Builders of small assembly and test cells need a six-axis industrial arm on a floor stand. It loads machines, holds parts up for inspection and assembles them, and comes with a vacuum tool for flat parts. They buy from dealers, who install and repair it on site with hand tools. Worn parts must therefore come out without stripping the arm, and each axis must be easy to zero again.

The arm works in a guarded cell, in dust and occasional splashes, for two or three shifts a day. Fixtures stand close and the forearm reaches through machine doors, so cables must not snag. If the power fails, the arm must hold its pose and its load. The control cabinet stands apart and is not part of this work.

The maker has the usual machining, sheet metal, paint and assembly shops. Its suppliers cover castings, forgings, extrusions, plastics, rubber, gears, drives, electronics and cable sets.

| Target | Value |
|---|---|
| Yearly volume | 1,500 |
| Payload at the tool flange, tool included | 10 kg |
| Reach, first axis to wrist centre | 1,101 mm |
| Repeatability | ±0.05 mm |
| Speed, first three axes / wrist axes | at least 200 / 280 °/s |
| Turn about the vertical | at least ±150° |
| Width of the arm | at most 280 mm |
| Door that forearm and tool must enter | 200 x 200 mm |
| Mass, arm / with stand and tool | at most 65 / 110 kg |
| Mounting face above the floor | 600 mm |
| Stand on the floor | at most 450 mm across |
| Supply | 230 V single phase, 2,000 W; air at 6 bar |
| Services near the tool | three switched air functions, 24 V, serial bus, network |
| Vacuum tool | flat parts to 2 kg |
| Tool mount | ISO 9409-1-31.5 |
| Protection, safety | IP54, ISO 10218-1 |

## Design

**What full stretch asks for**

I split the reach into a 25 mm shoulder offset, a 560 mm upper arm and a 515 mm forearm set 35 mm off the elbow: 25 + 560 + √(515² + 35²) = 1,101 mm. The flange lies 80 mm beyond the wrist centre.

- The payload puts 10 x 9.81 x 1.156 = 113 N m on the shoulder. With the links I estimate 257 N m, to be checked by weighing.
- At the elbow the payload gives 10 x 9.81 x 0.596 = 58 N m, and about 90 with the links.
- ±0.05 mm at 1,156 mm is 9 seconds of arc at the shoulder. This decides the gearing.

**Five choices that shape the arm**

| Choice | Alternative | Why it loses |
|---|---|---|
| Strain wave reducers | Planetary gearheads | One minute of backlash is 0.34 mm at the flange |
| Cables inside | Jacketed pack outside | A 20 mm pack wants a bend radius of about 160 mm; its loop fails the 200 mm door |
| Shoulder motor inside the upper arm's hub | Same motor outside its reducer | It ends 117 + 140 = 257 mm from the mid-plane; the arm becomes about 370 mm wide |
| Wrist motors in the forearm, with belts | Motor on the pitch axis | It ends 53 + 110 = 163 mm off centre; the door allows 100 |
| Gravity die castings, most on sand cores | Sand moulds; pressure die casting | Seven castings would need up to 10,500 sand moulds a year; sand cores do not stand injection pressure |

**Six drives, checked at the joint**

I take 70% efficiency for a greased reducer. The rating is the lower of what motor and gear set give, rounded down.

| Axis | Motor x ratio x 0.7, N m | Gear set, N m | Rated / peak, N m | Top speed, °/s | Reducer input / limit, rpm |
|---|---|---|---|---|---|
| A1 | 224 | 206 | 206 / 519 | 300 | 4,000 / 4,000 |
| A2 | 270 | 345 | 270 / 617 | 225 | 3,788 / 4,000 |
| A3 | 134 | 137 | 134 / 353 | 225 | 4,500 / 4,800 |
| A4 | 26.9 | 34 | 26 / 74 | 381 | 5,080 / 6,500 |
| A5 | 34 | 28 | 28 / 57 | 311 | 5,183 / 6,500 |
| A6 | 22 | 15 | 15 / 29 | 492 | 6,560 / 7,300 |

A1 carries no weight, only inertia. Stretched and loaded that is about 25 kg m², so the peak torque gives 519 / 25 = 21 rad/s².

Motor 2 rides on its reducer's output and so turns once more than the ratio. At 200°/s that allows a ratio of 4,000 / 33.3 - 1 = 119. I take the 100:1 high-torque set. The brake holds 3.82 x 101 = 386 N m, 1.5 times the load.

Every motor has a spring-applied brake. Crossed rollers in each reducer carry the next link. A2, A3 and A5 have a ball bearing on the opposite side. A4 has none, so its reducer has two roller rows good for 180 N m of tilt each; the elbow's peak puts an estimated 240 on the pair.

**A hollow way for the harness**

A1 and A4 need open bores, so their motors stand beside the axis and drive by belt. At A2 and A3 the harness passes through hollow trunnions. The wires lie loose and greased, without a jacket, and are tied or clipped on both sides of each joint that they cross. A4 twists 310 mm of them by 185°, or 600° a metre. Acetal lines the bores of A1 and A2, and PTFE that of A4.

The harness parts at inline plugs at the back of the base and under the arm cover, so a new belt for A1 or A4 slips over the loose ends once the ties are cut.

**A wrist with two belts**

Motors 5 and 6 lie 96 and 171 mm behind the wrist, each with its belt under a side cover. Belt 6 turns a shaft on the pitch axis and a 1:1 bevel pair in the head. Two picked shims set 0.04 to 0.08 mm of backlash. Pitching also turns this input; the controller cancels it.

**Castings and what is screwed to them**

At the upper arm's waist (131 x 104 mm, 5 mm wall) the peak of A2 gives about 10 MPa. Stiffness and metal flow set the walls, not strength.

Each reducer's rim centres its link. Two diamond pins clock it and bear only round the axis, so they do not fight the rim. At A2 twelve M6 screws hold 12 x 12 kN x 0.15 x 54 mm = 1,166 N m by friction, against 617.

| Pieces | Material | Process |
|---|---|---|
| Base, rear box, column, upper arm, elbow housing, forearm, wrist head | A356-T6 | gravity die casting, milled, painted |
| Seven covers | PC-ABS V0 | injection moulding, with draft |
| Eight gaskets | foam | die cutting |
| Trunnions, driven pulleys, A4 input shaft, wrist sleeve | 7075-T6 | turning, drilling or milling |
| Wrist shafts, tool flange, stop blocks, A1 stop pin | 42CrMo4, tempered | turning or milling; running seats ground |
| Motor plates of A1, A4, A5 and A6, harness bracket, plug plate | S235 | laser, zinc; bracket bent |
| A3 motor plate, gauge holders | 6061-T6 | milling |
| Connector, interface and floor plates | 5052-H32 | laser |
| Crush buffers | 3003-H14 | laser |
| Pedestal, adapter plate, line bracket | S235 | laser and saw, paint; pedestal welded, bracket bent |
| A4 cable tube, tool adapter, gripper body | 6061-T6 | turning |
| A1 cable tube, A2 liner | acetal | turning |
| A4 tube liner | PTFE | cut from tube, ends spread |
| Wrist shims | stainless 304 | laser |
| Resolver board, memory board | FR4 | surface mount |

Motors, reducers, belts, motor pulleys, bearings, seals, valves and connectors are bought.

**Where travel ends**

A1's pin meets a lug at 171°. The drive's peak puts 519 / 0.08 = 6.5 kN on it. The 14 mm neck sees 6,490 x 25.5 / 269 = 615 MPa, against 900 at yield. In a run-on it bends and is renewed. A2 and A5 run into soft aluminium buffers, A3 into polyurethane. What those of A3 and A5 take of a run-on must be worked out. A4 and A6 rely on the controller.

**Building and mending it**

Assembly runs from the base outward: reducer 1 and its motor, column, upper arm with reducer 2, elbow, forearm, wrist. The harnesses, wrist motors, boards and covers follow. The arm is then bolted to its pedestal, and bracket and tool go on. A dealer zeroes A1 to A5 with a probe on sprung cartridges, and A6 by two line marks; for A3 and A5 a cover comes off first.

**Against the brief**

| Target | Verdict |
|---|---|
| 1,500 a year | Met for the castings: each die pours 1,500 / 250 = 6 a day; machining and assembly hours are to be worked out |
| Payload 10 kg | Not shown yet: with its centre at the flange an estimated 257 of 270 N m at A2; 100 mm further out it is 267; to be weighed |
| Reach | Met, 1,101 mm |
| Repeatability | To be tested |
| Speeds | Met: slowest 225 and 311°/s |
| Turn | Met, ±170° |
| Width | Met, 242 mm over the shoulder covers |
| Door | Forearm 140 x 124 mm with its bracket; only the tool's hoses can snag, and the hose loops are to be tested |
| Mass | Met by estimate, 55 and 93.5 kg |
| Stand | Met, 600 mm high on a 400 mm foot |
| Supply | 230 V met; 6 bar met, the swivel bears 8; the motors' ratings add up to 2,950 W, so the controller must cap their draw, and hard cycles within 2,000 W are to be tested |
| Services | Met: three valves, an M12 and an M8 socket on the forearm |
| Vacuum tool | Cup rated 95 N against 20 N of weight; A1's full acceleration adds at least 2 x 21 x 1.1 = 46 N sideways and may have to be cut; to be tested |
| Tool mount | Met, 31.5 mm circle |
| Holding without power | Pose met by the brakes, 386 against 257 N m at A2 and 192 against 90 at A3; the cup holds a part only while its valve passes air, to be tested. So its hose sits on the port that stays under pressure when the valve loses current; on the other one a power cut would drop the part. Current makes the cup let go, and air is used at rest; once the compressor stops too, the part falls when the line is empty: missed. A reservoir behind a non-return valve must be added to the air supply; how long it keeps the part up is to be tested |
| Repair on site | Belts come off without opening a joint, to be tried on the first arm; a bent A1 stop pin or a crushed A2 or A5 buffer means taking that joint apart: missed. Pin and buffers must come out from outside the closed joint; how is to be worked out, and it will alter the castings around them |
| IP54, ISO 10218-1 | To be tested |

These weak spots are still open:

- A2 has only 5% of rated torque to spare at full stretch. If weighing or heat in the closed hub uses that up, motor 2 must grow.
- At the forward end A2's buffer takes about 36 J before the upper arm reaches the column. A full-speed run-on brings an estimated 177 J, and the rest falls to controller and brakes: missed. A2's forward limit must come back and its buffer grow until it takes the whole run-on before the castings meet; the angle is to be worked out, and it costs reach low in front. The model that follows still lacks this and the stops that come out from outside; both must be in it before the arm is released.
- A1's reducer runs at its speed limit at 300°/s, and the gear sets' limits are still to be confirmed with their supplier. If they are lower, A1 must slow toward 200°/s.
- On A6 friction holds only about 20 N m against a peak of 29; the pins carry the rest after a slip. The controller must hold A6 below 20, as larger screw heads do not fit the flange's 20 mm bore.
- For two or three shifts a day the life of reducers and belts must be worked out. The life of the twisted wires in A4 is unproven and must be tested.

design.py (build123d, millimetres) builds the pieces and their assembly, and ends with product, the parts list, where each made piece names the folder of its shop programs. Its other words: bodies: what moves as one, the first standing still; joins: how the copies of a body hold; joints: a tree, each at 0 in the pose drawn; couples: gears, screws, belts and cables; order: each copy with the way it comes from, and how far; show: about six seconds of the product at work; stands: false if it is held, hung or bolted down; mounted: what a wall, door or bench holds; yearly: how many are made in a year; spec: the ratings, loads, sizes and flows of such a product; drives: what moves each axis; tools: tool points with their payload; harnesses: wires and cables with their ends, holds and runs, cut to length; tolerances: datums, sizes and fits that matter, by piece. Part 1 of 5:

FILE: design.py
"""Six-axis industrial arm, 10 kg at 1,101 mm, on its pedestal, with a line bracket and a suction tool.

Each link has its own frame: y runs along the pitch axes, the harness side is -y and the gear side +y.
"""
import math
from bisect import bisect
from collections import namedtuple
from functools import cache
from itertools import accumulate

from build123d import *


# ---------------------------------------------------------------- axes
PEDESTAL_H = 600  # floor to mounting face
SHOULDER_X, SHOULDER_Z = 25, 400
UPPER_L = 560
ELBOW_OFFSET = 35
FORE_L = 515
FLANGE_L = 80
POSE = {"A1": -4, "A2": -101, "A3": 122, "A4": 0, "A5": 69, "A6": 0}  # the controller's angles
LIMITS = {"A1": (-170, 170), "A2": (-190, 45), "A3": (-120, 156), "A4": (-185, 185), "A5": (-120, 120), "A6": (-350, 350)}

BASE = Pos(0, 0, PEDESTAL_H)
COLUMN = BASE * Rot(0, 0, POSE["A1"])
SHOULDER = COLUMN * Pos(SHOULDER_X, 0, SHOULDER_Z)
UPPER = SHOULDER * Rot(0, POSE["A2"] + 90, 0)
FORK = UPPER * Pos(0, 0, UPPER_L)
ELBOW = FORK * Rot(0, POSE["A3"] - 90, 0)
FORE = ELBOW * Pos(FORE_L, 0, ELBOW_OFFSET) * Rot(POSE["A4"], 0, 0)
HEAD = FORE * Rot(0, POSE["A5"], 0)

# The six sides of a link, z outward. On FAR and NEAR x is the link's x; on FRONT and REAR y is the link's z.
TOP, UNDER = Plane.XY, Plane((0, 0, 0), (1, 0, 0), (0, 0, -1))
NEAR, FAR = Plane((0, 0, 0), (1, 0, 0), (0, -1, 0)), Plane((0, 0, 0), (1, 0, 0), (0, 1, 0))
FRONT, REAR = Plane((0, 0, 0), (0, 1, 0), (1, 0, 0)), Plane((0, 0, 0), (0, -1, 0), (-1, 0, 0))


def on(side, x=0, y=0, z=0):
    """That side's plane through a point of the link."""
    return Plane((x, y, z), side.x_dir, side.z_dir)


def polar(r, angle):
    return r * math.cos(math.radians(angle)), r * math.sin(math.radians(angle))


def ring(pcd, count, start=0):
    return [polar(pcd / 2, start + 360 * k / count) for k in range(count)]


def grid(xs, ys):
    return [(x, y) for x in xs for y in ys]


def shifted(points, by):
    return [(u + by[0], v + by[1]) for u, v in points]


# ---------------------------------------------------------------- skins
# Rows: station along the link, its two edges in side view, half its width, fullness (2 is an ellipse). start, end: depth of a round end.
Skin = namedtuple("Skin", "along rows start end")
DRAFT = 2
COLUMN_SKIN = Skin("z", ((226, -100, 100, 100, 2), (244, -100, 100, 100, 2), (268, -97, 98, 102, 2.25), (295, -88, 96, 107, 3.1), (330, -77, 100, 111, 4.8),
                         (365, -70, 112, 113, 6.4), (400, -67, 117, 114, 7)), 0, 92)
UPPER_SKIN = Skin("z", ((0, -91, 91, 66, 9), (35, -91, 85, 64, 9), (70, -90, 62, 58, 7.5), (105, -89, 51, 52, 4), (170, -82, 49, 52, 3.2), (240, -74, 49, 61, 3.4),
                        (300, -71, 50, 77, 4.2), (338, -72, 50, 85, 4.6), (372, -73, 50, 110, 5), (420, -75, 52, 113, 6), (490, -74, 64, 113, 7), (560, -71, 71, 113, 7)), 91, 71)
ELBOW_SKIN = Skin("x", ((-49, -50, 72, 48, 4.8), (-30, -62, 81, 52, 8), (0, -69, 87, 53, 9), (30, -64, 89, 53, 8), (55, -49, 89, 52, 6), (80, -28, 88, 49, 3.2),
                        (105, -17, 87, 47, 2.3), (150, -14, 85, 47, 2), (210, -12, 82, 47, 2)), 34, 0)
FORE_SKIN = Skin("x", ((-315, -47, 47, 47, 2), (-275, -49, 49, 50, 2.3), (-235, -49, 49, 58, 3), (-190, -49, 49, 69, 3.8), (-90, -49, 49, 70, 4), (0, -47, 47, 70, 4.2)), 0, 47)
HEAD_SKIN = Skin("x", ((0, -42, 42, 44, 10), (22, -41, 41, 42, 7.5), (50, -37, 37, 35, 2.5), (78, -35, 35, 34, 2)), 42, 0)
# The covers on the gear side bulge further, over the full length of reducers 2 and 3
GEAR_COVER_SKIN = COLUMN_SKIN._replace(rows=COLUMN_SKIN.rows[:3] + tuple(row[:3] + bulge for row, bulge in zip(COLUMN_SKIN.rows[3:], ((116, 2.75), (125, 4), (127, 5.3), (128, 5.8)))))
BELT_COVER_SKIN = UPPER_SKIN._replace(rows=UPPER_SKIN.rows[:7] + tuple(row[:3] + bulge for row, bulge in zip(UPPER_SKIN.rows[7:], ((100, 3.2), (122, 4.3), (123, 5.3), (123, 6.15), (123, 6.15)))))

# ---------------------------------------------------------------- standard sizes
PITCH = {2.5: 0.45, 3: 0.5, 4: 0.7, 5: 0.8, 6: 1, 8: 1.25, 10: 1.5}
CLEAR = {2.5: 2.9, 3: 3.4, 4: 4.5, 5: 5.5, 6: 6.6, 8: 9, 10: 11}
CAP_HEAD = {2.5: (4.5, 2), 3: (5.5, 2.5), 4: (7, 3), 5: (8.5, 4), 6: (10, 5), 8: (13, 6), 10: (16, 8)}  # ISO 4762: head, key
WASHER = {4: (8, 0.8), 6: (12, 1.6), 8: (16, 1.6)}  # ISO 10644: hardened and captive, under the heads that clamp a casting to a reducer
PLAY = 0.04  # comes off a spigot that slips into its bore
GRIP = 0.02  # goes onto a seat that is pressed
LEAD = 0.5  # lead-in chamfer
STOCK = 2  # cast metal that is machined off
SEAL_LEAD = 20  # degrees, the cone that opens a shaft seal's lip (DIN 3760)
ROOT = 2  # radius at the root of a loaded lug
# Screws are class 12.9 and set with sealing threadlocker; stop pins, diamond pins and pressed bearing rings get retaining compound
# Reducers, trunnions, wrist sleeve and rear box are bedded in flange sealant
# Seats up to 100 across are fine-bored to H7; larger ones are finished by circular milling to H8

# ---------------------------------------------------------------- drives
# Strain wave units built to order: catalogue flexsplines and wave generators; the circular spline's teeth are cut in the steel housing. z = 0 is the flange's face on
# the input side, the output looks along +z. size: the flexspline's diameter in tenths of an inch; cup: the gear set's length, standard on A1 to A4 and short on A5 and A6.
# A ball bearing in the back cover locates each input shaft. Where the shaft carries a pulley (A1, A3, A5), its inner end, the journal, runs in a second one in the output.
# The second bearing of A2 is in its motor, that of A4 in the bulkhead and that of A6 behind the bevel gear. rows: of crossed rollers.
# Greased inputs may run at 4,000 rpm in size 40, 4,800 in size 32, 6,500 in size 20 and 7,300 in size 17. high_torque: the catalogue's stronger gear set of the same sizes.
Reducer = namedtuple("Reducer", "size cup ratio grams od flange pcd count m body back depth out_z out_d out_pcd out_count out_m bore in_d in_z in_pcd in_count in_m jack clock rows journal high_torque",
                     defaults=(1, 0, False))
REDUCERS = {
    "A1": Reducer(40, 53, 80, 6700, 175, 14, 158, 12, 6, 140, 140, 40, 30, 118, 88, 12, 6, 46, 64, -46, 55, 6, 4, 0, 0, journal=54),
    "A2": Reducer(40, 53, 100, 6000, 164, 11, 150, 12, 6, 136, 134, 30, 38, 122, 108, 12, 6, 0, 30, -30, 0, 0, 0, 4, 15, high_torque=True),
    "A3": Reducer(32, 44, 120, 2800, 124, 9, 114, 12, 5, 100, 98, 25, 34, 88, 50, 8, 8, 0, 34, -26, 20, 4, 4, 4, -27, journal=20),
    "A4": Reducer(20, 33.5, 80, 1450, 88, 23, 81, 12, 3, 70, 70, 14, 30, 68, 44, 8, 4, 22, 52, -21, 45, 6, 3, 0, 15, rows=2),
    "A5": Reducer(20, 14, 100, 420, 72, 5, 65, 12, 3, 58, 54, 2, 24, 46, 27, 6, 4, 0, 22, -3, 15, 3, 3, 3, -15, journal=10),
    "A6": Reducer(17, 12.5, 80, 300, 60, 5, 54, 8, 3, 48, 48, 3, 23, 41, 12.5, 4, 4, 0, 22, -5, 15, 3, 3, 0, 22.5),
}
# Reducer 4 alone carries the forearm. Each of its two rows runs on a 70 mm circle and bears 180 N m of tilt; the elbow's peak torque puts 240 N m on the pair.
SUNK = {"A1": 6.5, "A4": 2}  # the screw heads in these flanges
INPUT_BALLS = {40: 6, 32: 5, 20: 3.5, 17: 3}  # their diameter in each size of unit
OUTPUT_PINS = {"A1": 6, "A2": 6, "A3": 6, "A4": 4, "A5": 4, "A6": 4}  # each output's rim centres its link; two diamond pins, which bear round the axis only, clock it and share the torque
PIN_POSITION = 0.05  # zone of the pin holes from the rim, which is cut in the same set-up; the reducers are ordered to the same
DIAMOND_PINS = {4: (10, 4.5), 6: (12, 4), 8: (16, 8)}  # length, and how far the head stands out; a hollow punch that lands on the face sets it
DIAMOND_LAND, DIAMOND_FLANK = 0.25, 30  # width of each land in diameters; degrees at which the flats fall away from it
ANVIL_HOLE = 5  # through the output of reducer 6: an anvil backs its input shaft while the bevel bearing is pressed on. The tool flange, bedded in sealant, closes it
INPUT_COVER = 2.5  # from the housing's back to the gear set
OUTPUT_PROUD = 5.5  # the output stands this far out of its housing
INPUT_PILOT = (8, 2)  # centring bore of the solid input shafts

# Braked servo motors with the usual 90, 80, 60 and 40 mm flanges; shaft ends and sockets to order. z = 0 is the flange's face, the shaft looks along +z, the sockets along +x.
# length: over the brake and the smooth plastic cap (diameter, length) that holds the resolver. Motor 1 is the flat type, as it stands under its reducer.
# rpm: top speed; radii: of rotor and brake, as shares of the side. Motor 2 is the slow type, rated at 2,500 rpm, with a larger rotor and brake; the harness passes behind its cap
Motor = namedtuple("Motor", "watts torque amps grams side length flange pcd m pilot shaft shaft_l key sockets plug cap rpm radii", defaults=(6000, (0.23, 0.38)))
FLAT = Motor(1000, 3.2, 5.6, 3300, 90, 116, 8, 100, 5, 80, 19, 28, 6, (-34, -52), ("Mini-Fit 2x3", 14.2, 10, 9), (50, 22))
LARGE = Motor(1000, 3.82, 5.6, 3300, 80, 140, 8, 90, 5, 70, 19, 28, 6, (-44, -62), ("Mini-Fit 2x3", 14.2, 10, 9), (50, 22), rpm=5000, radii=(0.25, 0.41))
MEDIUM = Motor(500, 1.6, 3.1, 1750, 60, 136, 7, 70, 4, 50, 14, 32, 5, (-78, -94), ("Micro-Fit 2x3", 10.3, 7.3, 6), (44, 24))
SMALL = Motor(150, 0.48, 1.4, 700, 40, 110, 5, 46, 3, 30, 8, 16, 3, (-62, -75), ("Micro-Fit 2x3", 10.3, 7.3, 6), (34, 26))
MOTORS = {"A1": FLAT, "A2": LARGE, "A3": MEDIUM, "A4": SMALL, "A5": SMALL, "A6": SMALL}
SOCKET_PROUD, MOTOR_PILOT = 4, 2.5
PULLEY_SCREW = (4, 6)  # bears on the motor's key

# Toothed belts: pitch, width, teeth of the belt, of the driven pulley and of the motor's; middle: from the motor's flange.
Belt = namedtuple("Belt", "pitch width teeth driven driver middle")
BELTS = {"A1": Belt(5, 15, 70, 45, 36, 17), "A3": Belt(5, 9, 92, 24, 24, 26), "A4": Belt(3, 6, 68, 36, 36, 12), "A5": Belt(3, 6, 104, 40, 40, 12), "A6": Belt(3, 6, 158, 40, 48, 12)}
# HTD 3M and 5M. land, back: from the pitch line. tooth: the belt's, its radius, height and root radius; groove: the pulley's, its radius, depth and tip radius.
Profile = namedtuple("Profile", "land back tooth groove")
HTD = {3: Profile(0.38, 0.8, (0.87, 1.17, 0.26), (0.91, 1.28, 0.3)), 5: Profile(0.57, 1.2, (1.49, 2.06, 0.43), (1.56, 2.16, 0.48))}
HTD_FLARE = 7  # degrees, each flank of a groove
BEVEL_MODULE, BEVEL_TEETH, BEVEL_FACE, BEVEL_BACK, BEVEL_BORE, BEVEL_HUB = 1, 20, 4, 20, 8, 14.5
BEVEL_PIN, BEVEL_PIN_Z = (3, 14), 16.5  # a spring pin across hub and shaft
SHIM = 0.5  # one under the wrist sleeve and one under the bevel shaft; each is picked from 0.3 to 0.7 in steps of 0.05, for 0.04 to 0.08 of backlash


def pitch_radius(belt, teeth):
    return teeth * belt.pitch / (2 * math.pi)


def tip_radius(belt, teeth):
    return pitch_radius(belt, teeth) - HTD[belt.pitch].land


def centres(belt):
    free = (belt.teeth - (belt.driven + belt.driver) / 2) * belt.pitch
    return (free + math.sqrt(free ** 2 - 8 * pitch_radius(belt, belt.driven - belt.driver) ** 2)) / 4


# Support bearings (bore, outside, width, grams) and their hollow trunnions. The outer ring is pressed to the floor of its seat, and the trunnion slides in the inner one.
# play: of the spigot in the cheek. Trunnion 2 is centred by its bearing before its screws are tightened; the seats of trunnion 3 and reducer 3 are bored in line.
BEARINGS = {"A2": (130, 146, 8, 160), "A3": (70, 86, 8, 90), "A4": (35, 47, 7, 30), "A5": (50, 65, 7, 51), "Pinion": (12, 21, 5, 6), "Bevel": (8, 22, 7, 12), "Tube": (20, 27, 4, 6)}
BEARING_PLAY = {"A4": ", radial play C4"}  # its aluminium shaft swells the inner ring when warm; the others have normal play
Trunnion = namedtuple("Trunnion", "flange thick pcd count body bore play")
TRUNNIONS = {"A2": Trunnion(152, 6, 144, 8, 135, 121, 0.3), "A3": Trunnion(96, 5, 86, 6, 75, 62, PLAY)}
TRUNNION_FLOAT = 1  # from its shoulder to the inner ring
A2_LINER, A2_LINER_FLANGE, A2_LINER_GRIP = 1.5, (126, 2), 0.09  # wall, flange and interference of the acetal bush that lines trunnion 2
A2_LINER_BARB = (0.4, 0.6)  # snaps into the chamfer of the trunnion's outer mouth: height, and length of its lead-in

# ---------------------------------------------------------------- end stops
# Each holds its drive's peak torque without yielding. In a run-on a pin or buffer gives before the castings do, and is renewed.
# A4 turns more than once round and is limited by the controller alone.
# A1: a pin in the column meets a lug on the base at 171 degrees. Its neck bends at 460 N m (20 to 25 kN on the lug) and takes the stretched arm's 340 J in 12 degrees of A1.
STOP_R, STOP_PIN_Z, STOP_NECK, STOP_SHANK = 80, 221, (14, 32), (25, 27)  # the pin's circle and lower end; diameter and length of its two parts
STOP_BOSS, STOP_RELIEF = 41, (16, 12, 11.5)  # its boss in the column; width, half angle and depth of the room that it bends into
STOP_GRIP = 0.025  # r6 in H7
STOP_L, STOP_BAR, STOP_BLOCK_R = 54, 18, 79.5
STOP_FOOT, STOP_LUG = 13, (11, 24)  # the block stands on the deck, keyed in a gap of reducer 1's flange; thickness and height of its lug
# A2 and A5: a steel nose in the cheek runs in an arc groove, whose ends hold buffers of soft aluminium. A buffer's neck stands free of the walls and upsets at 1.7 times
# the drive's peak force. That of A2 takes 36 J before the upper arm reaches the saddle; faster run-ons are left to the controller and the brakes.
# reach: degrees from the nose to the groove's end; overrun: past the controller's limit.
Stop = namedtuple("Stop", "radius width depth neck thick reach overrun")
STOPS = {"A2": Stop(78, 12, 10, 9, 10, 15, 0.5), "A5": Stop(34, 7, 5.5, 4, 5, 18, 1.5)}
BUFFER_PLAY, STOP_AIR = 0.3, 0.5  # of a buffer's back in the groove, and under the nose
A2_NOSE, A2_SHANK, A2_HEAD, A2_HEAD_T, A2_CORNER = (10, 13), (24, 22), (29, 22), 8, 4.5  # the block in the gear cheek, along the radius and across; reducer 2 covers its head
A2_WINDOW_PLAY = 0.1
A5_PIN = (6, 16)
A3_BUFFER, A3_BUFFER_STUD = (25, 8), (6, 6)  # the elbow housing lands on one of two in the fork

# ---------------------------------------------------------------- pedestal
ADAPTER_D, ADAPTER_T, ADAPTER_SCREWS = 290, 15, ring(256, 8, 22.5)
PEDESTAL_D, PEDESTAL_WALL = 200, 5
PEDESTAL_HEAD = (280, 10, 150)  # outside, thickness, hole
PEDESTAL_FOOT, ANCHORS = (400, 15, 150), ring(350, 8, 22.5)

# ---------------------------------------------------------------- base
DRUM_R, BAND_R, BAND_Z, DRUM_H, BASE_WALL = 98, 100, 211, 230, 5.5
FOOT, FOOT_T, FOOT_CORNER, FOOT_RELIEF = 208, 22, 18, (96, 5)
FOOT_BOLTS, FOOT_SEAT, FOOT_PINS = grid((-86, 86), (-86, 86)), 20, [(92, 58), (-92, -58)]
FOOT_WASHER = (10.5, 25, 4)  # DIN 7349; the screws are tightened to 57 N m, 30 kN
BASE_OPENING, DECK, DECK_T = 170, 206, 12
FLOOR_D, FLOOR_T, FLOOR_Z, FLOOR_SCREWS = 195, 2, 6, ring(183, 8, 22.5)  # the plate that closes the opening
LEDGE_Y, LEDGE_Z, LEDGE_T, LEDGE_SCREWS = 42, 140, 10, grid((-20, 10), (-49, 49))  # the forked plate of motor 1 hangs under two ledges
A1_PLATE_T = 6
SHELF_X, SHELF_T = 46, 6  # a third ledge in front, for the harness bracket
BASE_EARTH = (61, 150)  # on a lug in the rear opening
BASE_LUG_W, BASE_LUG_L = 9, (16, 9)  # the lugs there are slim ribs that freeze with the wall; their length under a screw and under a dowel
# The bracket hangs outside the belt's way up to its pulley: leg's face, foot's end, width, leg's length, sheet
HARNESS_BRACKET, HARNESS_BRACKET_SCREWS = (42, 63, 24, 122, 3), [(57, -6), (57, 6)]
BASE_TIE_Z = LEDGE_Z - HARNESS_BRACKET[3] + 14  # from here the harness winds in to the axis in a free loop
SIDE_PAD, SIDE_PAD_Y, SIDE_PAD_EDGE, SIDE_PAD_HOLES = (84, 100), 102, 3, [(-30, 90), (0, 90), (30, 90)]  # the flat on the drum's side: width and top
SIDE_PAD_T = 10  # its wall behind the blind threads
DRUM_SEAL = (187, 194, 3)  # its lip runs under the column's foot
BASE_POSTS = [(-115, -52), (-115, 52)]  # under the motor plate, for the harness
BOX_OUTLINE = [(0, 10), (52, 12), (73, 75), (73, 204), (0, 206.5)]  # half of the rear box, across and up
BOX_X, BOX_L, BOX_WALL, BOX_CORNER, BOX_BLEND = 160, 35, 4, 14, 10
BOX_SCREWS = [(way * y, z) for y, z in ((49, 24), (66, 100), (64, 196)) for way in (-1, 1)]
BOX_VENT = on(FAR, x=48, y=204.5, z=26)  # on top of the rear box
BOX_EARTH, BOX_LUG = (60, 76), (20, 6)  # the box's earth screw and its lug
BOX_BOLTS, BOX_PINS = [(way * y, z) for y, z in ((54, 51), (62, 170)) for way in (-1, 1)], BOX_SCREWS[2:4]  # on like lugs, they hold the box when the panel is off
PANEL_T = 6
GASKET_T, GASKET_GAP, GASKET_W = 1.2, 0.8, 4  # closed-cell foam: free, squeezed by a third, width of the band
GASKET_EAR, BOX_SPACER = {3: 13, 4: 15}, 6  # foam round each screw; under the panel a spacer sets the squeeze
PANEL = on(REAR, x=-(BOX_X + BOX_L + GASKET_GAP + PANEL_T))  # its outer face
MOTOR_SOCKET_AT, MOTOR_SOCKET_SCREWS = (36, 122), grid((-16, 16), (-41.5, 41.5))  # size 10 B bulkhead housing
PANEL_M12 = {"data": (-12, 38), "valves": (-36, 38)}
PANEL_M8 = {"network": (-12, 64), "probe": (-36, 64)}
PANEL_AIR, EARTH_STUD = [(11, 38), (30, 38)], (36, 60)
HOOD_EXIT, PLUG_EXIT = (62, 50), (26, 23)  # where the cables leave the motor plug and the M12 plugs: sideways and out
CONVERTER, CONVERTER_AT, CONVERTER_HOLES = (62, 100), (-25, 136), grid((-26, 26), (-45, 45))
MEMORY, MEMORY_AT, MEMORY_HOLES = (40, 18), (34, 182), [(-15, 0), (15, 0)]
BOARD_T, BOARD_CORNER, BOARD_POST = 1.6, 2, 8

# ---------------------------------------------------------------- column
COLUMN_FOOT, COLUMN_GROOVE = 231.5, 241
COLUMN_FLOOR, COLUMN_WALL = 248, 5.5
COLUMN_GAP, SADDLE_Z = 54, 288
SADDLE = [(-130, 230), (-60, SADDLE_Z), (58, SADDLE_Z), (130, 216), (130, 520), (-130, 520)]
SADDLE_HOLE = 100  # lets a driver reach the screws of reducer 1
COLUMN_NEAR, COLUMN_FAR, COLUMN_SEAT = 96, 76, 62  # faces of the covers and of the trunnion
A1_TUBE_SCREWS = ring(53, 2)
COLUMN_CLIP, COLUMN_EARTH, TRUNNION_POST = (-8, -86), (-8, -99), polar(64, 75)  # from the shoulder axis
A2_NEAR, A2_FAR = on(NEAR, x=SHOULDER_X, z=SHOULDER_Z), on(FAR, x=SHOULDER_X, z=SHOULDER_Z)

# ---------------------------------------------------------------- upper arm
HUB_HALF, HUB_FLANGE, HUB_COLLAR, UPPER_WALL = 52, 39, 41, 5
HUB_RAMP = (84, 135)  # between these radii flange and collar run out into the wall, beyond the hub's milled faces
UPPER_GAP, UPPER_SIDE = 50, 70
CROTCH = [(-100, 388), (14, 456.5), (73, 344), (100, 344), (100, 660), (-100, 660)]
HUB_HATCH, HUB_HATCH_D = on(REAR, x=-91, z=30), 70  # lets a hand reach the plugs of motor 2 and the harness tie
A3_NEAR, A3_FAR = on(NEAR, z=UPPER_L), on(FAR, z=UPPER_L)
A3_BELT_ANGLE = 94  # from the elbow axis to motor 3
# Motor 3 hangs in an aluminium bridge, whose two broad feet lie on the casting in heat-sink paste and lead its heat off at 0.3 K/W
A3_PLATE, A3_PLATE_FEET, A3_PLATE_CORNER, A3_PLATE_SCREWS = (64, 90, 7), 15, 12, grid((-13, 13), (-39, 39))
UPPER_BRIDGE = on(FRONT, x=-12, y=-45, z=298)  # cast inside the waist for the harness tie
UPPER_CLIP, UPPER_EARTH, HUB_POST = (2, -120), (28, -138), polar(51, -105)
PLUG_PLATE_AT, PLUG_PLATE_SIZE, PLUG_PLATE_SCREWS = (-12, -172), (88, 14, 2), [(-38, 0), (38, 0)]  # bridges the harness window and carries the inline plugs

# ---------------------------------------------------------------- elbow housing
ELBOW_HALF, ELBOW_FLANGE, ELBOW_WALL, ELBOW_REAR, ELBOW_NOSE = 48, 35, 4.5, 52, 204.5
A4_SEAT, A4_LEDGE, A4_BULKHEAD = 180, 45, (60, 70)
A4_FRONT, A4_REAR = on(FRONT, z=ELBOW_OFFSET), on(REAR, z=ELBOW_OFFSET)
A4_PLATE_SCREWS, A4_POST = [(-27, 8), (27, 8), (27, -46)], (0, 15)
ELBOW_EARTH = (-14, 26)  # on the bulkhead
A4_TUBE, A4_TUBE_FLANGE, A4_TUBE_PILOT, A4_TUBE_SCREWS = (20, 18), (35, 4), 21, ring(27, 4)  # screwed to the forearm; its rear end runs in a bearing in the input shaft
A4_LINER, A4_LINER_FLARE = 0.4, 0.8  # wall of the PTFE liner, whose ends are spread over both mouths of the tube once it is in; its rear flare, which passes the bearing

# ---------------------------------------------------------------- forearm and wrist
FORE_REAR, FORE_FLANGE, FORE_WALL, FORE_GAP, FORE_SIDE = 309, 297, 4.5, 36.5, 46
FORE_CROTCH_X, CROTCH_HOLE = -64, 52
FORE_CROTCH = [(-86, -66), (70, -66), (70, 66), (-86, 66), (FORE_CROTCH_X, 30), (FORE_CROTCH_X, -30)]
WRIST_PLATE_SCREWS = [(0, -29), (0, 29)]
FORE_EARTH = (-153, 26)  # under the A5 cover
MOTOR_TAIL = 42  # the resolver cap of each wrist motor reaches through this hole in the opposite wall
BRIDGE, BRIDGE_SIZE, BRIDGE_SCREW = on(TOP, x=-243, z=-6), (12, 5), (0, 11)  # cast across the neck for the harness clip
INTERFACE = on(TOP, x=-230, z=45)
INTERFACE_SIZE, INTERFACE_WINDOW, INTERFACE_SCREWS = (96, 48, 3), (68, 38), grid((-41, 41), (-12, 12))
VALVE_AT, VALVE_SCREWS, WRIST_M12, WRIST_M8 = (14, 0), [(-14, 0), (14, 0)], (-21, 8), (-21, -12)
VALVE_PORTS, TOOL_PORT = grid((-4.5, 4.5), (-9, 0, 9)), 5  # the last three are under pressure while their valves have no current, so the cup keeps its air in a power cut
ARM_HOSE = (3, 2)  # supply and exhaust inside the arm: thin hose bears the joints' twist
VALVE_INLETS, VALVE_DEPTH = [(9, 0), (9, 10.5)], 28  # its two push-in ports under the valve block
BRACKET_X, BRACKET_Y, BRACKET_Z, BRACKET_T, BRACKET_LEG = (-355, -95), (-49, -20), 55, 2.5, 20
BRACKET_POSTS, BRACKET_SEAT = [(-215, -32), (-125, -32)], 45
BRACKET_CLIPS, BRACKET_TIE_HOLES = [(-160, -33), (-104, -33)], (-330, -300, -180, -145)
HEAD_HALF, HEAD_FLANGE, HEAD_BORE, HEAD_NOSE, A6_SEAT = 35, 21, 36, 72, 44
BEVEL_WALL = 28  # the front of the wall that carries the bevel gear's bearing
SLEEVE_END, SLEEVE_SCREWS = 48, ring(43, 4, 45)
FLANGE_SEAL, PINION_SEAL = (45, 62, 8), (10, 17, 3)
WAVE_WASHER, WAVE_ROOM = (16.5, 20.6, 0.25), 1.2  # takes up the pinion shaft's end play with 25 N; 2.2 high when free
# The bevel gears run in 70 ml of semi-fluid gear grease, NLGI 00, which is filled and drained through two plugs
GREASE_PORTS = [on(REAR, x=-41), on(UNDER, z=-41)]
NOSE_PORTS = [Plane(Pos(60, 0, 0) * Rot(angle, 0, 0) * Pos(0, 0, 35.5)) for angle in (0, 30, 60)]  # plugged; the room behind the flange seal is greased through them
# Tool flange to ISO 9409-1-31.5: seven M5, one 5 H7 pin hole, centring bore 20 H7, spigot 40 h8.
FLANGE_PCD, FLANGE_PILOT, FLANGE_SPIGOT = 31.5, (20, 8.5), (40, 6.5)
FLANGE_HOLES = ring(FLANGE_PCD, 8)
FLANGE_CONE = 41.6  # the small end of the seal's lead-in, to DIN 3760

# ---------------------------------------------------------------- tool: diameter and length of each layer
TOOL_ADAPTER, TOOL_SWIVEL, TOOL_CHANGER, GRIPPER_FLANGE, GRIPPER_BODY, TOOL_CUP = (78, 10), (76, 26), (68, 36), (64, 8), (46, 46), (60, 10)
SWIVEL_SCREWS, CHANGER_SCREWS, GRIPPER_SCREWS = ring(60, 4, 45), ring(48, 4), ring(55, 4, 45)
GRIPPER_PORT = 20
STAY_R, STAY_ANGLE, STAY_SEAT = 43.5, -45, 34.5  # the post that keeps the swivel's ring from turning
SWIVEL_RING, SWIVEL_INLET = 36, on(REAR, x=-44, z=16)

# ---------------------------------------------------------------- covers
# side: the plane it is screwed on from; face: the casting's face; edge: the station where it starts; screws: (u, v, height of what it bears on).
# bead: how far the sealing bead stops short of each screw.
Cover = namedtuple("Cover", "skin side face edge m screws bead", defaults=[()])
COVER_WALL, COVER_SEAT = 2.5, 3
COVER_PAD = {3: 6.4, 4: 7.5}  # under each boss, through the gasket, so that the screw clamps solid material
COVER_BEAD = (1, 1, 0.3)  # keeps the foam squeezed where a rim bows between screws that lie far apart: distance from the edge, width and height


def jack_holes(axis, which=(0, 1, 2)):
    """Tapped holes between the bolts of a reducer's flange, seen from the input side."""
    unit = REDUCERS[axis]
    return [polar(unit.pcd / 2, unit.clock + 15 + 120 * k) for k in which]


def seated(height, points):
    return tuple((u, v, height) for u, v in points)


COVERS = {
    "Column harness cover": Cover(COLUMN_SKIN, A2_NEAR, COLUMN_NEAR, 262, 4, seated(COLUMN_NEAR, [(-68, -106), (20, -106)]) + seated(COLUMN_SEAT + 36, [TRUNNION_POST]), (26, 26, 50)),
    "Column gear cover": Cover(GEAR_COVER_SKIN, A2_FAR, COLUMN_FAR, 262, 4, seated(COLUMN_FAR, [(-72, 116), (28, 116)]) + seated(COLUMN_FAR + 11, jack_holes("A2"))),
    "Arm harness cover": Cover(UPPER_SKIN, A3_NEAR, UPPER_SIDE, 300, 4, seated(UPPER_SIDE, [(58, 14), (56, -52), (54, -64), (45, -116), (27, -248), (-58, 14), (-64, -116), (-48, -248)])),
    "Arm belt cover": Cover(BELT_COVER_SKIN, A3_FAR, UPPER_SIDE, 300, 4, seated(UPPER_SIDE, [(45, 116), (27, 248), (-64, 116), (-48, 248)]) + seated(UPPER_SIDE + 9, jack_holes("A3", [0, 2]))),
    "Elbow cover": Cover(ELBOW_SKIN, REAR, ELBOW_REAR, None, 3, seated(ELBOW_REAR, grid((-40, 40), (-10, 32)))),
    "Forearm A6 cover": Cover(FORE_SKIN, NEAR, FORE_SIDE, -216, 3, seated(FORE_SIDE, [*grid((-194, -85, -20), (-36.5, 36.5)), (-145, 36.5), (36.5, 0)])),
    "Forearm A5 cover": Cover(FORE_SKIN, FAR, FORE_SIDE, -216, 3, seated(FORE_SIDE, grid((-194, -125, -45), (-37, 37))) + seated(FORE_SIDE + 5, jack_holes("A5", [0]))),
}

# ---------------------------------------------------------------- zeroing
# With the upper arm upright and forearm and wrist level, the probe pushes each cartridge's pin into a V notch on the other link of its joint. A6 is set by two line marks.
# Each plane lies on the notched face and looks along the cartridge. Those of A1 and A4 reach over the joint on a holder, those of A3 and A5 lie under a cover
GAUGE_SPOTS = {"A2": (79, 203), "A3": (56, -20), "A5": (37, 180)}  # radius and angle on the harness side
A2_GAUGE_LEAN, A2_GAUGE_SEAT = 50, 21  # the capped cartridge behind the shoulder leans along its notch
LINE_MARK, LINE_MARK_SIZE = 22.5, (6, 0.4)  # on the nose and the tool flange
GAUGES = {
    "A1": Plane((0, BAND_R, COLUMN_FOOT + 3), (0, 0, -1), FAR.z_dir),
    "A2": Plane(A2_NEAR.location * Rot(0, 0, GAUGE_SPOTS["A2"][1]) * Pos(GAUGE_SPOTS["A2"][0], 0, HUB_HALF) * Rot(0, A2_GAUGE_LEAN, 0)),
    "A3": Plane(A3_NEAR.location * Pos(*polar(*GAUGE_SPOTS["A3"]), ELBOW_HALF)),
    "A4": on(FAR, x=ELBOW_NOSE - 4 - FORE_L, y=ELBOW_SKIN.rows[-1][3]),
    "A5": Plane(NEAR.location * Pos(*polar(*GAUGE_SPOTS["A5"]), HEAD_HALF)),
}
GAUGE_SEAT, GAUGE_LIFT, NOTCH = 11, 2, (5, 1)  # the collar and the resting pin over the notched face, clear of cast skin, run-out and paint; length and depth of a notch
HOLDER_X, HOLDER_W, HOLDER_STEP, HOLDER_SCREWS = (-6, 5.5, 18), 20, 1, [(12.5, -5), (12.5, 5)]  # its foot lies one step under the notched face, its nose as high as the resting pin


# ---------------------------------------------------------------- sculpted bodies
def row_at(rows, s):
    """The row at station s, on curves that pass through the given rows and never overshoot them."""
    rates = [[(v - u) / (b[0] - a[0]) for u, v in zip(a[1:], b[1:])] for a, b in zip(rows, rows[1:])]
    slopes = [[0] * 4, *([2 * p * q / (p + q) if p * q > 0 else 0 for p, q in zip(a, b)] for a, b in zip(rates, rates[1:])), [0] * 4]
    k = min(max(bisect([r[0] for r in rows], s) - 1, 0), len(rows) - 2)
    h = rows[k + 1][0] - rows[k][0]
    t = min(max((s - rows[k][0]) / h, 0), 1)
    return [(1 + 2 * t) * (1 - t) ** 2 * a + t * (1 - t) ** 2 * h * p + t * t * (3 - 2 * t) * b + t * t * (t - 1) * h * q
            for a, b, p, q in zip(rows[k][1:], rows[k + 1][1:], slopes[k], slopes[k + 1])]


def evenly(items, steps, count):
    """count + 1 items at even distances along a list whose neighbours lie steps apart."""
    run = [0, *accumulate(steps)]
    spots = [(min(bisect(run, s := run[-1] * k / count), len(steps)) - 1, s) for k in range(count + 1)]
    return [[a + (b - a) * (s - run[i]) / steps[i] for a, b in zip(items[i], items[i + 1])] for i, s in spots]


def section(along, s, lo, hi, half, n, into_end):
    """Half the outline at station s. It leans in from the parting at y = 0; into_end runs from 0 to 1 over a round end."""
    depth, lean = (hi - lo) / 2, math.tan(math.radians(DRAFT)) * half * 2 / (hi - lo)
    rays = [(math.cos(k * math.pi / 600), math.sin(k * math.pi / 600)) for k in range(301)]
    profile = [(c / (m := (abs(c) ** n + v ** n) ** (1 / n)) * (1 - lean * v / m), v / m) for c, v in rays]
    last = max(k for k, (r, _) in enumerate(profile) if r > into_end + 1e-9)
    (r0, v0), (r1, v1) = profile[last:last + 2]
    quarter = [(depth * math.sqrt(r * r - into_end ** 2), half * v) for r, v in profile[:last + 1]] + [(0, half * (v0 + (v1 - v0) * (r0 - into_end) / (r0 - r1)))]
    wide, high = quarter[0][0], quarter[-1][1]
    points = evenly(quarter, [math.hypot((b[0] - a[0]) / wide, (b[1] - a[1]) / high) for a, b in zip(quarter, quarter[1:])], 10)
    points += [(-u, v) for u, v in points[-2::-1]]
    return [Vector((lo + hi) / 2 + u, v, s) if along == "z" else Vector(s, v, (lo + hi) / 2 + u) for u, v in points]


@cache
def sculpted(skin, wall=0):
    """The smooth solid through a skin's rows or, with a wall, the room inside it."""
    along, rows, start, end = skin
    first, last = rows[0][0], rows[-1][0]
    fine = []
    for s in (first + (last - first) * k / 200 for k in range(201)):
        (lo, hi, half, n), before, after = row_at(rows, s), row_at(rows, s - 8), row_at(rows, s + 8)
        inset = [wall * math.hypot(1, (b - a) / 16) for a, b in zip(before, after)]
        fine.append((s, lo + inset[0], hi - inset[1], half - inset[2], n, 0))
    steps = [math.hypot(b[0] - a[0], max(abs(v - u) for u, v in zip(a[1:4], b[1:4]))) for a, b in zip(fine, fine[1:])]
    tip = math.radians(86)
    if start:
        fine, steps = [(*fine[0][:5], -tip)] + fine, [0.65 * tip * (fine[0][2] - fine[0][1])] + steps
    if end:
        fine, steps = fine + [(*fine[-1][:5], tip)], steps + [0.65 * tip * (fine[-1][2] - fine[-1][1])]
    stations = evenly(fine, steps, min(max(round(sum(steps) / 10), 22), 56))
    net = [section(along, s + math.sin(turn) * ((end if turn > 0 else start) - wall), *sizes, abs(math.sin(turn))) for s, *sizes, turn in stations]
    side = Face.make_surface_from_array_of_points(net, tol=0.12, min_deg=3, max_deg=3)
    caps = [Face(Wire([rim, rim.mirror(Plane.XZ)])) for rim in side.edges() if (rim @ 0.5).Y > 1]
    return Solid(Shell([side, side.mirror(Plane.XZ), *caps])).fix()


def rim(cover):
    """The outline where a cover meets its casting, on the cover's side plane."""
    along, rows, start, end = cover.skin
    if cover.edge is None:
        half = section(along, rows[0][0], *rows[0][1:], (rows[0][0] + cover.face + GASKET_GAP) / start)
        points = half + [Vector(p.X, -p.Y, p.Z) for p in half[-2:0:-1]]
    else:
        edges = []
        for s in (cover.edge + 0.5 + (rows[-1][0] - cover.edge - 0.5) * k / 20 for k in range(21)):
            lo, hi, half, n = row_at(rows, s)
            height = cover.face + GASKET_GAP
            full = (1 - (height / half) ** n) ** (1 / n) * (1 - math.tan(math.radians(DRAFT)) * 2 * height / (hi - lo))
            edges.append((s, (lo + hi) / 2, full * (hi - lo) / 2))
        s, middle, reach = edges[-1]
        arc = [(s + end * full * sine, middle + reach * cosine) for cosine, sine in (polar(1, 10 * k) for k in range(1, 18))]
        flat = [(s, m + r) for s, m, r in edges] + arc + [(s, m - r) for s, m, r in edges[::-1]]
        points = [Vector(u, 0, s) if along == "z" else Vector(s, 0, u) for s, u in flat]
    return [tuple(cover.side.to_local_coords(p))[:2] for p in points]


def inset(points, by):
    """A closed outline moved inward; points that a corner swallows are dropped."""
    spots = [Vector(p) for p in points]
    sides = list(zip(spots, spots[1:] + spots[:1]))
    sense = math.copysign(1, sum(a.cross(b).Z for a, b in sides))
    normals = [Vector(0, 0, sense).cross(b - a).normalized() for a, b in sides]
    moved = [p + (m + n) * (by / (1 + m.dot(n))) for p, m, n in zip(spots, normals[-1:] + normals, normals)]
    away = lambda p, a, b: (p - a - (b - a) * min(max((p - a).dot(b - a) / (b - a).dot(b - a), 0), 1)).length
    return [(p.X, p.Y) for p in moved if min(away(p, a, b) for a, b in sides) > 0.9 * by]


# ---------------------------------------------------------------- plain solids
def block(x0, x1, y0, y1, z0, z1):
    return Solid.make_box(x1 - x0, y1 - y0, z1 - z0, Plane((x0, y0, z0)))


def rod(side, d, z0, z1, at=(0, 0), draft=0):
    """A cylinder on a side plane; with draft it widens toward z1."""
    place = Plane(side.from_local_coords((*at, z0)), side.x_dir, side.z_dir)
    if draft:
        return Solid.make_cone(d / 2, d / 2 + (z1 - z0) * math.tan(math.radians(draft)), z1 - z0, Plane(place.origin, side.x_dir + side.y_dir * 2, side.z_dir))
    return Solid.make_cylinder(d / 2, z1 - z0, place)


def slab(side, size, corner, z0, z1, at=(0, 0)):
    """A rounded rectangle on a side plane, from z0 to z1."""
    with BuildPart() as part:
        with BuildSketch(side.offset(z0)):
            with Locations(at):
                RectangleRounded(*size, corner)
        extrude(amount=z1 - z0)
    return part.part.solid()


def turned(profile):
    """The solid of a closed profile of (radius, z)."""
    return Solid.revolve(Face(Wire.make_polygon([(r, 0, z) for r, z in profile])), 360, Axis.Z)


def fork_gap(outline, half, corner):
    """The room between two cheeks: a side view (x, z), rounded where it meets them."""
    with BuildPart() as gap:
        with BuildSketch(Plane.XZ):
            Polygon(*outline, align=None)
            fillet(vertices(), corner + 1)
        extrude(amount=half, both=True)
        fillet(gap.faces().filter_by(Axis.Y).edges(), corner)
    return gap.part.solid()


def take(*solids):
    for solid in solids:
        add(solid, mode=Mode.SUBTRACT)


# ---------------------------------------------------------------- machined features
# Each lies on a side plane, at points (u, v), from top down to floor along the plane's z.
Feature = namedtuple("Feature", "kind name side size points top floor more")


def face(name, side, size, at, floor, top, shoulder=None):
    """shoulder: the way (degrees) in which the face ends against a wall."""
    return Feature("face", name, side, size, [at], top, floor, {"shoulder": shoulder})


def pocket(name, side, size, corner, top, floor, at=(0, 0), blend=0):
    """blend: the radius between its walls and its floor."""
    return Feature("pocket", name, side, size, [at], top, floor, {"corner": corner, "blend": blend})


def island(name, side, size, corner, top, floor, at, stock):
    """A rounded rectangle that is left standing; stock: how far the metal reaches beyond it."""
    return Feature("island", name, side, size, [at], top, floor, {"corner": corner, "stock": stock})


def bore(name, side, d, top, floor, points=((0, 0),), cored=0, fit=False):
    """cored: the hole that is there before. A bore that fits has a lead-in."""
    return Feature("bore", name, side, d, points, top, floor, {"cored": cored, "fit": fit})


def drilled(name, side, d, points, top, floor, through=True):
    return Feature("drill", name, side, d, points, top, floor, {"through": through})


def reamed(name, side, d, points, top, floor, through=False):
    return Feature("ream", name, side, d, points, top, floor, {"through": through})


def tapped(name, side, m, points, top, floor, through=False, pitch=None):
    return Feature("tap", name, side, m, points, top, floor, {"through": through, "pitch": pitch or PITCH[m]})


def groove(name, side, width, radius, angles, top, floor):
    return Feature("groove", name, side, width, [(0, 0)], top, floor, {"radius": radius, "angles": angles})


def notch(name, side, at, angle, height, size=NOTCH):
    """A V groove of 90 degrees in a face at this height."""
    return Feature("vee", name, side, size[0], [at], height + 0.5, height - size[1], {"angle": angle})


def pilot_floor(feature):
    """Where the drill's full diameter ends under a blind thread or reamed hole."""
    if feature.more["through"] or feature.kind == "drill":
        return feature.floor
    return feature.floor - (2 * feature.more["pitch"] if feature.kind == "tap" else 1)


def pilot_size(feature):
    return feature.size - {"drill": 0, "ream": 0.2, "tap": feature.more.get("pitch")}[feature.kind]


def belt_groove(outside, size):
    """One flank of the groove at 180 degrees on a pulley of this radius: the root's centre, both ends of the straight, the tip's centre, and where the tip meets the rim."""
    r, depth, tip = size
    root, along, across = Vector(depth - r - outside, 0), Vector(polar(1, 180 - HTD_FLARE)), Vector(polar(1, 90 - HTD_FLARE))
    beside = root + across * (r + tip)
    centre = beside + along * (math.sqrt((outside - tip) ** 2 - beside.dot(across) ** 2) - beside.dot(along))
    return root, root + across * r, centre - across * tip, centre, centre.normalized() * outside

def cutter(feature):
    """What a feature takes away, about the origin."""
    kind, _, _, size, _, top, floor, more = feature
    if kind == "face":
        return block(-size[0] / 2, size[0] / 2, -size[1] / 2, size[1] / 2, floor, top)
    if kind == "pocket":
        room = slab(TOP, size, more["corner"], floor, top)
        return room.fillet(more["blend"], room.faces().sort_by(Axis.Z)[0].edges()) if more["blend"] else room
    if kind == "island":
        return slab(TOP, [side + 2 * more["stock"] for side in size], 1, floor, top) - slab(TOP, size, more["corner"], floor, top)
    if kind == "groove":
        first, last = more["angles"]
        with BuildPart() as track:
            with BuildSketch(TOP.offset(floor)):
                if last - first < 360:
                    SlotArc(Edge.make_three_point_arc(*(polar(more["radius"], a) for a in (first, (first + last) / 2, last))), size)
                else:
                    Circle(more["radius"] + size / 2)
                    Circle(more["radius"] - size / 2, mode=Mode.SUBTRACT)
            extrude(amount=top - floor)
        return track.part.solid()
    if kind == "teeth":
        root, low, high, tip, land = belt_groove(more["radius"], size)
        with BuildSketch(mode=Mode.PRIVATE) as gap:
            with BuildLine():
                Line(low, high)
                RadiusArc(high, land, size[2])
                Line(land, land - Vector(1, 0))
                mirror(about=Plane.XZ)
                Line((land.X - 1, land.Y), (land.X - 1, -land.Y))
                ThreePointArc(low, root + Vector(size[0], 0), (low.X, -low.Y))
            make_face()
        with BuildPart() as grooves:
            with BuildSketch(TOP.offset(floor)):
                with PolarLocations(0, more["count"]):
                    add(gap.sketch)
            extrude(amount=top - floor)
        return grooves.part
    if kind == "vee":
        deep = top - floor
        with BuildPart() as vee:
            with BuildSketch(Plane.YZ):
                Polygon((0, floor), (deep, top), (-deep, top), align=None)
            extrude(amount=size / 2, both=True)
            with PolarLocations(size / 2, 2):
                add(Solid.revolve(Face(Wire.make_polygon([(0, 0, floor), (0, -deep, top), (0, 0, top)])), 180, Axis.Z))
        return vee.part.solid().rotate(Axis.Z, more["angle"])
    r = size / 2
    mouth = [(r, top - LEAD), (r + LEAD, top)] if more.get("fit") or kind == "ream" else [(r, top)]
    if kind in ("bore", "disc") or pilot_floor(feature) == floor:
        return turned([(0, floor), (r, floor), *mouth, (0, top)])
    core, deep = pilot_size(feature) / 2, pilot_floor(feature)
    return turned([(0, deep), (core, deep), (core, floor), (r, floor), *mouth, (0, top)])


def machine(features):
    """Cuts the features from the part that is being built."""
    for feature in features:
        shape = cutter(feature)
        add([feature.side.location * Pos(u, v) * shape for u, v in feature.points], mode=Mode.SUBTRACT, clean=False)


def gate_spot(cover):
    """A cover is gated at the inner edge of the screw pad nearest its middle"""
    pads = [Vector(u, v) for u, v, seat in cover.screws if seat == cover.face]
    middle = Vector([(min(side) + max(side)) / 2 for side in zip(*rim(cover))])
    pad = min(pads, key=lambda spot: round((spot - middle).length, 1))
    spot = pad + (middle - pad).normalized() * COVER_PAD[cover.m] / 2
    return spot.X, spot.Y


def gate_relief(name):
    """Room for the stub of a cover's gate, where it lies over solid metal"""
    cover = COVERS[name]
    return drilled("room for the cover's gate", cover.side, 3, [gate_spot(cover)], cover.face, cover.face - 0.3, False)


def cover_threads(name, depth, through=False):
    cover = COVERS[name]
    return tapped("cover screws", cover.side, cover.m, [(u, v) for u, v, seat in cover.screws if seat == cover.face], cover.face, cover.face - depth, through)


def groove_ends(axis):
    """The angles of a stop groove's two round ends."""
    stop, (low, high) = STOPS[axis], LIMITS[axis]
    middle = STOP_ANGLE[axis] - (low + high) / 2 - 90 * (axis == "A2")
    half = (high - low) / 2 + stop.overrun + stop.reach
    return middle - half, middle + half


def stop_groove(axis, top):
    stop = STOPS[axis]
    return groove("stop groove", FAR, stop.width, stop.radius, groove_ends(axis), top, top - stop.depth)


def zero_notch(axis, height):
    radius, angle = GAUGE_SPOTS[axis]
    return notch("zero notch", NEAR, polar(radius, angle), angle, height)


def gauge_thread(side):
    return tapped("zeroing cartridge", side, 5, [(0, 0)], GAUGE_SEAT, HOLDER_STEP, True)


def flange_bolts(axis):
    return ring(REDUCERS[axis].pcd, REDUCERS[axis].count, REDUCERS[axis].clock)


def output_bolts(axis):
    return ring(REDUCERS[axis].out_pcd, REDUCERS[axis].out_count)


def output_pins(axis):
    """Halfway between two bolts or, on the tool flange, between two of the tool's threads."""
    pcd, count = (FLANGE_PCD, len(FLANGE_HOLES)) if axis == "A6" else (REDUCERS[axis].out_pcd, REDUCERS[axis].out_count)
    return [polar(pcd / 2, way * (math.ceil(count / 4) - 0.5) * 360 / count) for way in (-1, 1)]


def pin_holes(axis, side, top, floor):
    way = -1 if side is REAR else 1
    return reamed("dowels", side, OUTPUT_PINS[axis], [(way * u, v) for u, v in output_pins(axis)], top, floor, axis != "A6")


def input_bolts(axis):
    return ring(REDUCERS[axis].in_pcd, REDUCERS[axis].in_count)


def motor_bolts(motor):
    return ring(motor.pcd, 4, 45)


def trunnion_bolts(axis):
    return ring(TRUNNIONS[axis].pcd, TRUNNIONS[axis].count, 5 if axis == "A2" else 0)  # the harness passes between two heads


R1, R2, R3, R4, R5, R6 = REDUCERS.values()
A1_OUTPUT = DECK + R1.out_z
A2_OUTPUT = COLUMN_FAR + R2.flange - R2.out_z
A3_OUTPUT = UPPER_SIDE + R3.flange - R3.out_z
A4_OUTPUT = A4_SEAT + R4.out_z
A5_OUTPUT = FORE_SIDE + R5.flange - R5.out_z
A6_OUTPUT = A6_SEAT + R6.out_z
A4_TUBE_SEAT = FORE_L - A4_OUTPUT - A4_TUBE_FLANGE[1] - 0.2
MOTOR_1_Z = LEDGE_Z - A1_PLATE_T
MOTOR_3 = Plane(A3_FAR.location * Rot(0, 0, A3_BELT_ANGLE) * Pos(centres(BELTS["A3"]), 0))
MOTOR_5, MOTOR_6 = on(FAR, x=-centres(BELTS["A5"])), on(NEAR, x=-centres(BELTS["A6"]))
STOP_ANGLE = {"A1": 135, "A2": 90, "A5": 180}
STOP_SCREWS = [(x - STOP_BLOCK_R, y) for x, y in (polar(R1.pcd / 2, way * 180 / R1.count) for way in (-1, 1))]  # two of reducer 1's
STOP_AT = {"A1": polar(STOP_R, STOP_ANGLE["A1"]), "A5": polar(STOPS["A5"].radius, STOP_ANGLE["A5"])}
STOP_PIN_L = STOP_NECK[1] + STOP_SHANK[1]
A2_BLOCK_L = COLUMN_FAR - HUB_HALF + STOPS["A2"].depth - STOP_AIR


def slope(foot, down):
    """The plane of a slope of the upper arm's crotch, this far down from the ridge."""
    ridge = Vector(CROTCH[1][0], 0, CROTCH[1][1])
    along = (Vector(foot[0], 0, foot[1]) - ridge).normalized()
    return Plane(ridge + along * down, along, along.cross(Vector(0, along.X, 0)))


A3_BUFFERS = [slope(CROTCH[0], 72), slope(CROTCH[2], 42)]


# ---------------------------------------------------------------- base
def box_section(less=0):
    """The rear box seen from behind."""
    with BuildSketch() as outline:
        Polygon(*BOX_OUTLINE, *[(-u, v) for u, v in BOX_OUTLINE[-2:0:-1]], align=None)
        fillet([v for v in vertices() if abs(v.X) > 1], BOX_CORNER)
        if less:
            offset(amount=-less, kind=Kind.INTERSECTION)
    return outline.sketch


def base_skin():
    half, crown = FOOT / 2, 2  # the foot's faces lean away from the parting
    with BuildPart() as foot:
        with BuildSketch(TOP.offset(-2 * STOCK)):
            Polygon((half, -half), (half + crown, 0), (half, half), (-half, half), (-half - crown, 0), (-half, -half), align=None)
            fillet([v for v in vertices() if abs(v.Y) > 1], FOOT_CORNER)
        extrude(amount=2 * FOOT_T)
        with BuildSketch(Plane.YZ):
            Polygon((-FOOT, -10), (FOOT, -10), (FOOT, FOOT_T - 1.5 * crown), (0, FOOT_T + crown), (-FOOT, FOOT_T - 1.5 * crown), align=None)
        extrude(amount=FOOT, both=True, mode=Mode.INTERSECT)
    with BuildPart() as skin:
        add(rod(TOP, 2 * DRUM_R, -STOCK, DRUM_H))
        extrude(REAR * box_section(), BOX_X + 2 * STOCK, dir=REAR.z_dir)
        fillet(skin.edges(Select.NEW), BOX_BLEND)
        add(turned([(0, -STOCK), (DRUM_R + 3, -STOCK), (DRUM_R + 3, FOOT_T + 2.5), (DRUM_R - 3, FOOT_T + 13.5), (0, FOOT_T + 13.5)]))
        add(turned([(0, BAND_Z - 4), (BAND_R - 4, BAND_Z - 4), (BAND_R, BAND_Z), (BAND_R, DRUM_H + 2 * STOCK), (0, DRUM_H + 2 * STOCK)]))
        add(foot.part)
        with BuildSketch(NEAR.offset(SIDE_PAD_Y - 16)):
            with Locations((0, SIDE_PAD[1] / 2 + 2)):
                RectangleRounded(SIDE_PAD[0], SIDE_PAD[1] - 4, 8)
        extrude(amount=16, taper=DRAFT + 1)
        fillet(skin.edges().filter_by_position(Axis.Y, -SIDE_PAD_Y - 0.01, 0.01 - SIDE_PAD_Y).filter_by_position(Axis.Z, 2 * FOOT_T, DRUM_H), SIDE_PAD_EDGE)
    return skin.part


def base_room():
    inner, under = DRUM_R - BASE_WALL, DECK - DECK_T
    with BuildPart() as room:
        add(turned([(0, -10), (BASE_OPENING / 2, -10), (BASE_OPENING / 2, 12), (inner, 24), (inner, under - 4), (inner - 4, under), (0, under)]))
        extrude(REAR.offset(40) * box_section(BASE_WALL), BOX_X - 30, dir=REAR.z_dir)
        take(rod(TOP, 2 * DRUM_R + 2, under, DRUM_H))
        take(*[slab(side, (48, LEDGE_T + STOCK), 3, LEDGE_Y, inner + 3, (-4, way * (LEDGE_Z + (LEDGE_T - STOCK) / 2))) for side, way in ((NEAR, 1), (FAR, -1))])
        take(slab(FRONT, (58, SHELF_T + STOCK), 3, SHELF_X, inner + 3, (0, LEDGE_Z + (SHELF_T - STOCK) / 2)))
        for spots, length in zip(((*BOX_BOLTS, BASE_EARTH), BOX_PINS), BASE_LUG_L):
            with BuildSketch(REAR.offset(BOX_X - length)):
                for u, v in spots:
                    SlotCenterPoint((math.copysign(BOX_OUTLINE[2][0], u), v), (u, v), BASE_LUG_W)
            extrude(amount=length + 20, mode=Mode.SUBTRACT)
        add(slab(NEAR, (SIDE_PAD[0] - 2 * BASE_WALL, 56), 6, 70, SIDE_PAD_Y - BASE_WALL, (0, 55)))
        add(slab(NEAR, (SIDE_PAD[0] - 2 * BASE_WALL, 40), 6, 70, SIDE_PAD_Y - SIDE_PAD_T, (0, SIDE_PAD[1] - BASE_WALL - 20)))
    return room.part


BASE_FEATURES = [
    face("mounting face", UNDER, (220, 220), (0, 0), 0, 10),
    pocket("relief between the pads", UNDER, (FOOT_RELIEF[0], 250), 11, 0, -FOOT_RELIEF[1]),
    pocket("relief between the pads", UNDER, (250, FOOT_RELIEF[0]), 11, 0, -FOOT_RELIEF[1]),
    bore("seat of the floor plate", UNDER, FLOOR_D + 1, 0, -FLOOR_Z, cored=BASE_OPENING),
    tapped("floor plate", UNDER, 3, FLOOR_SCREWS, -FLOOR_Z, -FLOOR_Z - 5.5),
    drilled("foot bolts", UNDER, CLEAR[10], FOOT_BOLTS, 0, -FOOT_T - 3),
    reamed("locating pins", UNDER, 8, [(x, -y) for x, y in FOOT_PINS], 0, -9),
    Feature("disc", "bolt seats", UNDER, 100, ring(2 * (DRUM_R + 53), 4, 45), -FOOT_SEAT, -FOOT_SEAT - 6, {}),
    face("top of the drum", TOP, (204, 204), (0, 0), DRUM_H, DRUM_H + 10),
    bore("deck", TOP, 186, DRUM_H, DECK, cored=182),
    bore("seat of the drum seal", TOP, DRUM_SEAL[1], DRUM_H, DRUM_H - DRUM_SEAL[2], cored=186),
    bore("seat of reducer 1", TOP, R1.body, DECK, DECK - DECK_T - 1, cored=R1.body - 4, fit=True),
    bore("ledges", UNDER, 130, STOCK + 1 - LEDGE_Z, -LEDGE_Z, cored=80),
    tapped("reducer 1", TOP, R1.m, flange_bolts("A1"), DECK, DECK - DECK_T, True),
    tapped("motor plate", UNDER, 6, LEDGE_SCREWS, -LEDGE_Z, -LEDGE_Z - LEDGE_T, True),
    tapped("harness bracket", UNDER, 4, HARNESS_BRACKET_SCREWS, -LEDGE_Z, -LEDGE_Z - SHELF_T, True),
    pocket("flat for the gauge holder", TOP, (56, 24), 9, DRUM_H, BAND_Z - 1.5, (0, BAND_R - HOLDER_STEP + 12)),
    tapped("gauge holder", GAUGES["A1"], 3, HOLDER_SCREWS, -HOLDER_STEP, -7.5, True),
    tapped("side pad", NEAR, 5, SIDE_PAD_HOLES, SIDE_PAD_Y, SIDE_PAD_Y - 5.5),
    face("rear face", REAR, (150, 200), (0, 108), BOX_X, BOX_X + 10),
    tapped("rear box and earth", REAR, 4, [*BOX_BOLTS, BASE_EARTH], BOX_X, BOX_X - 10),
    reamed("box dowels", REAR, 4, BOX_PINS, BOX_X, BOX_X - 5.5),
]


def make_base():
    with BuildPart() as base:
        add(base_skin())
        take(base_room())
        machine(BASE_FEATURES)
    return base.part


def rear_box_casting(over=0):
    """The frame behind the base, z = 0 at its front face; over: metal beyond both faces."""
    slope = math.tan(math.radians(DRAFT - 0.5))
    with BuildPart() as room:
        loft([Pos(0, 0, z) * box_section(BOX_WALL + (2 * BOX_L - z) * slope) for z in (-over, BOX_L + over)])
        take([rod(TOP, 15, -over, BOX_L + over, at, 0.5 - DRAFT) for at in BOX_SCREWS])
        take([rod(TOP, BOX_LUG[0], -over, BOX_LUG[1], at, -DRAFT) for at in (BOX_EARTH, *BOX_BOLTS)])
    with BuildPart() as outside:
        loft([Pos(0, 0, z) * box_section(z * slope) for z in (-over, BOX_L + over)])
    return outside.part, room.part


REAR_BOX_FEATURES = [
    face("front face", UNDER, (150, 200), (0, -108), 0, 10),
    face("panel face", TOP, (150, 200), (0, 108), BOX_L, BOX_L + 10),
    reamed("dowels", UNDER, 4, [(u, -v) for u, v in BOX_PINS], 0, -6),
    drilled("screws", TOP, CLEAR[4], BOX_BOLTS, BOX_LUG[1], 0),
    tapped("panel", TOP, 4, BOX_SCREWS, BOX_L, BOX_L - 11),
    tapped("earth", TOP, 4, [BOX_EARTH], BOX_LUG[1], 0, True),
    tapped("vent", BOX_VENT, 6, [(0, 0)], 0, -7, True),
]


def make_rear_box():
    outside, room = rear_box_casting(STOCK)
    with BuildPart() as box:
        add(outside)
        take(room)
        machine(REAR_BOX_FEATURES)
    return box.part


# ---------------------------------------------------------------- column
def column_skin():
    r = COLUMN_SKIN.rows[0][3]
    with BuildPart() as skin:
        add(sculpted(COLUMN_SKIN))
        take(turned([(r - 1.5, COLUMN_GROOVE), (r + 3, COLUMN_GROOVE - 4), (r + 3, COLUMN_GROOVE + 4)]).rotate(Axis.Z, 30))
    return skin.part


def column_gap():
    return fork_gap(SADDLE, COLUMN_GAP, 10)


def column_window():
    """Shows the harness clip."""
    return slab(A2_NEAR, (56, 60), 14, COLUMN_SEAT + 12, COLUMN_NEAR + 5, (-16, -79))
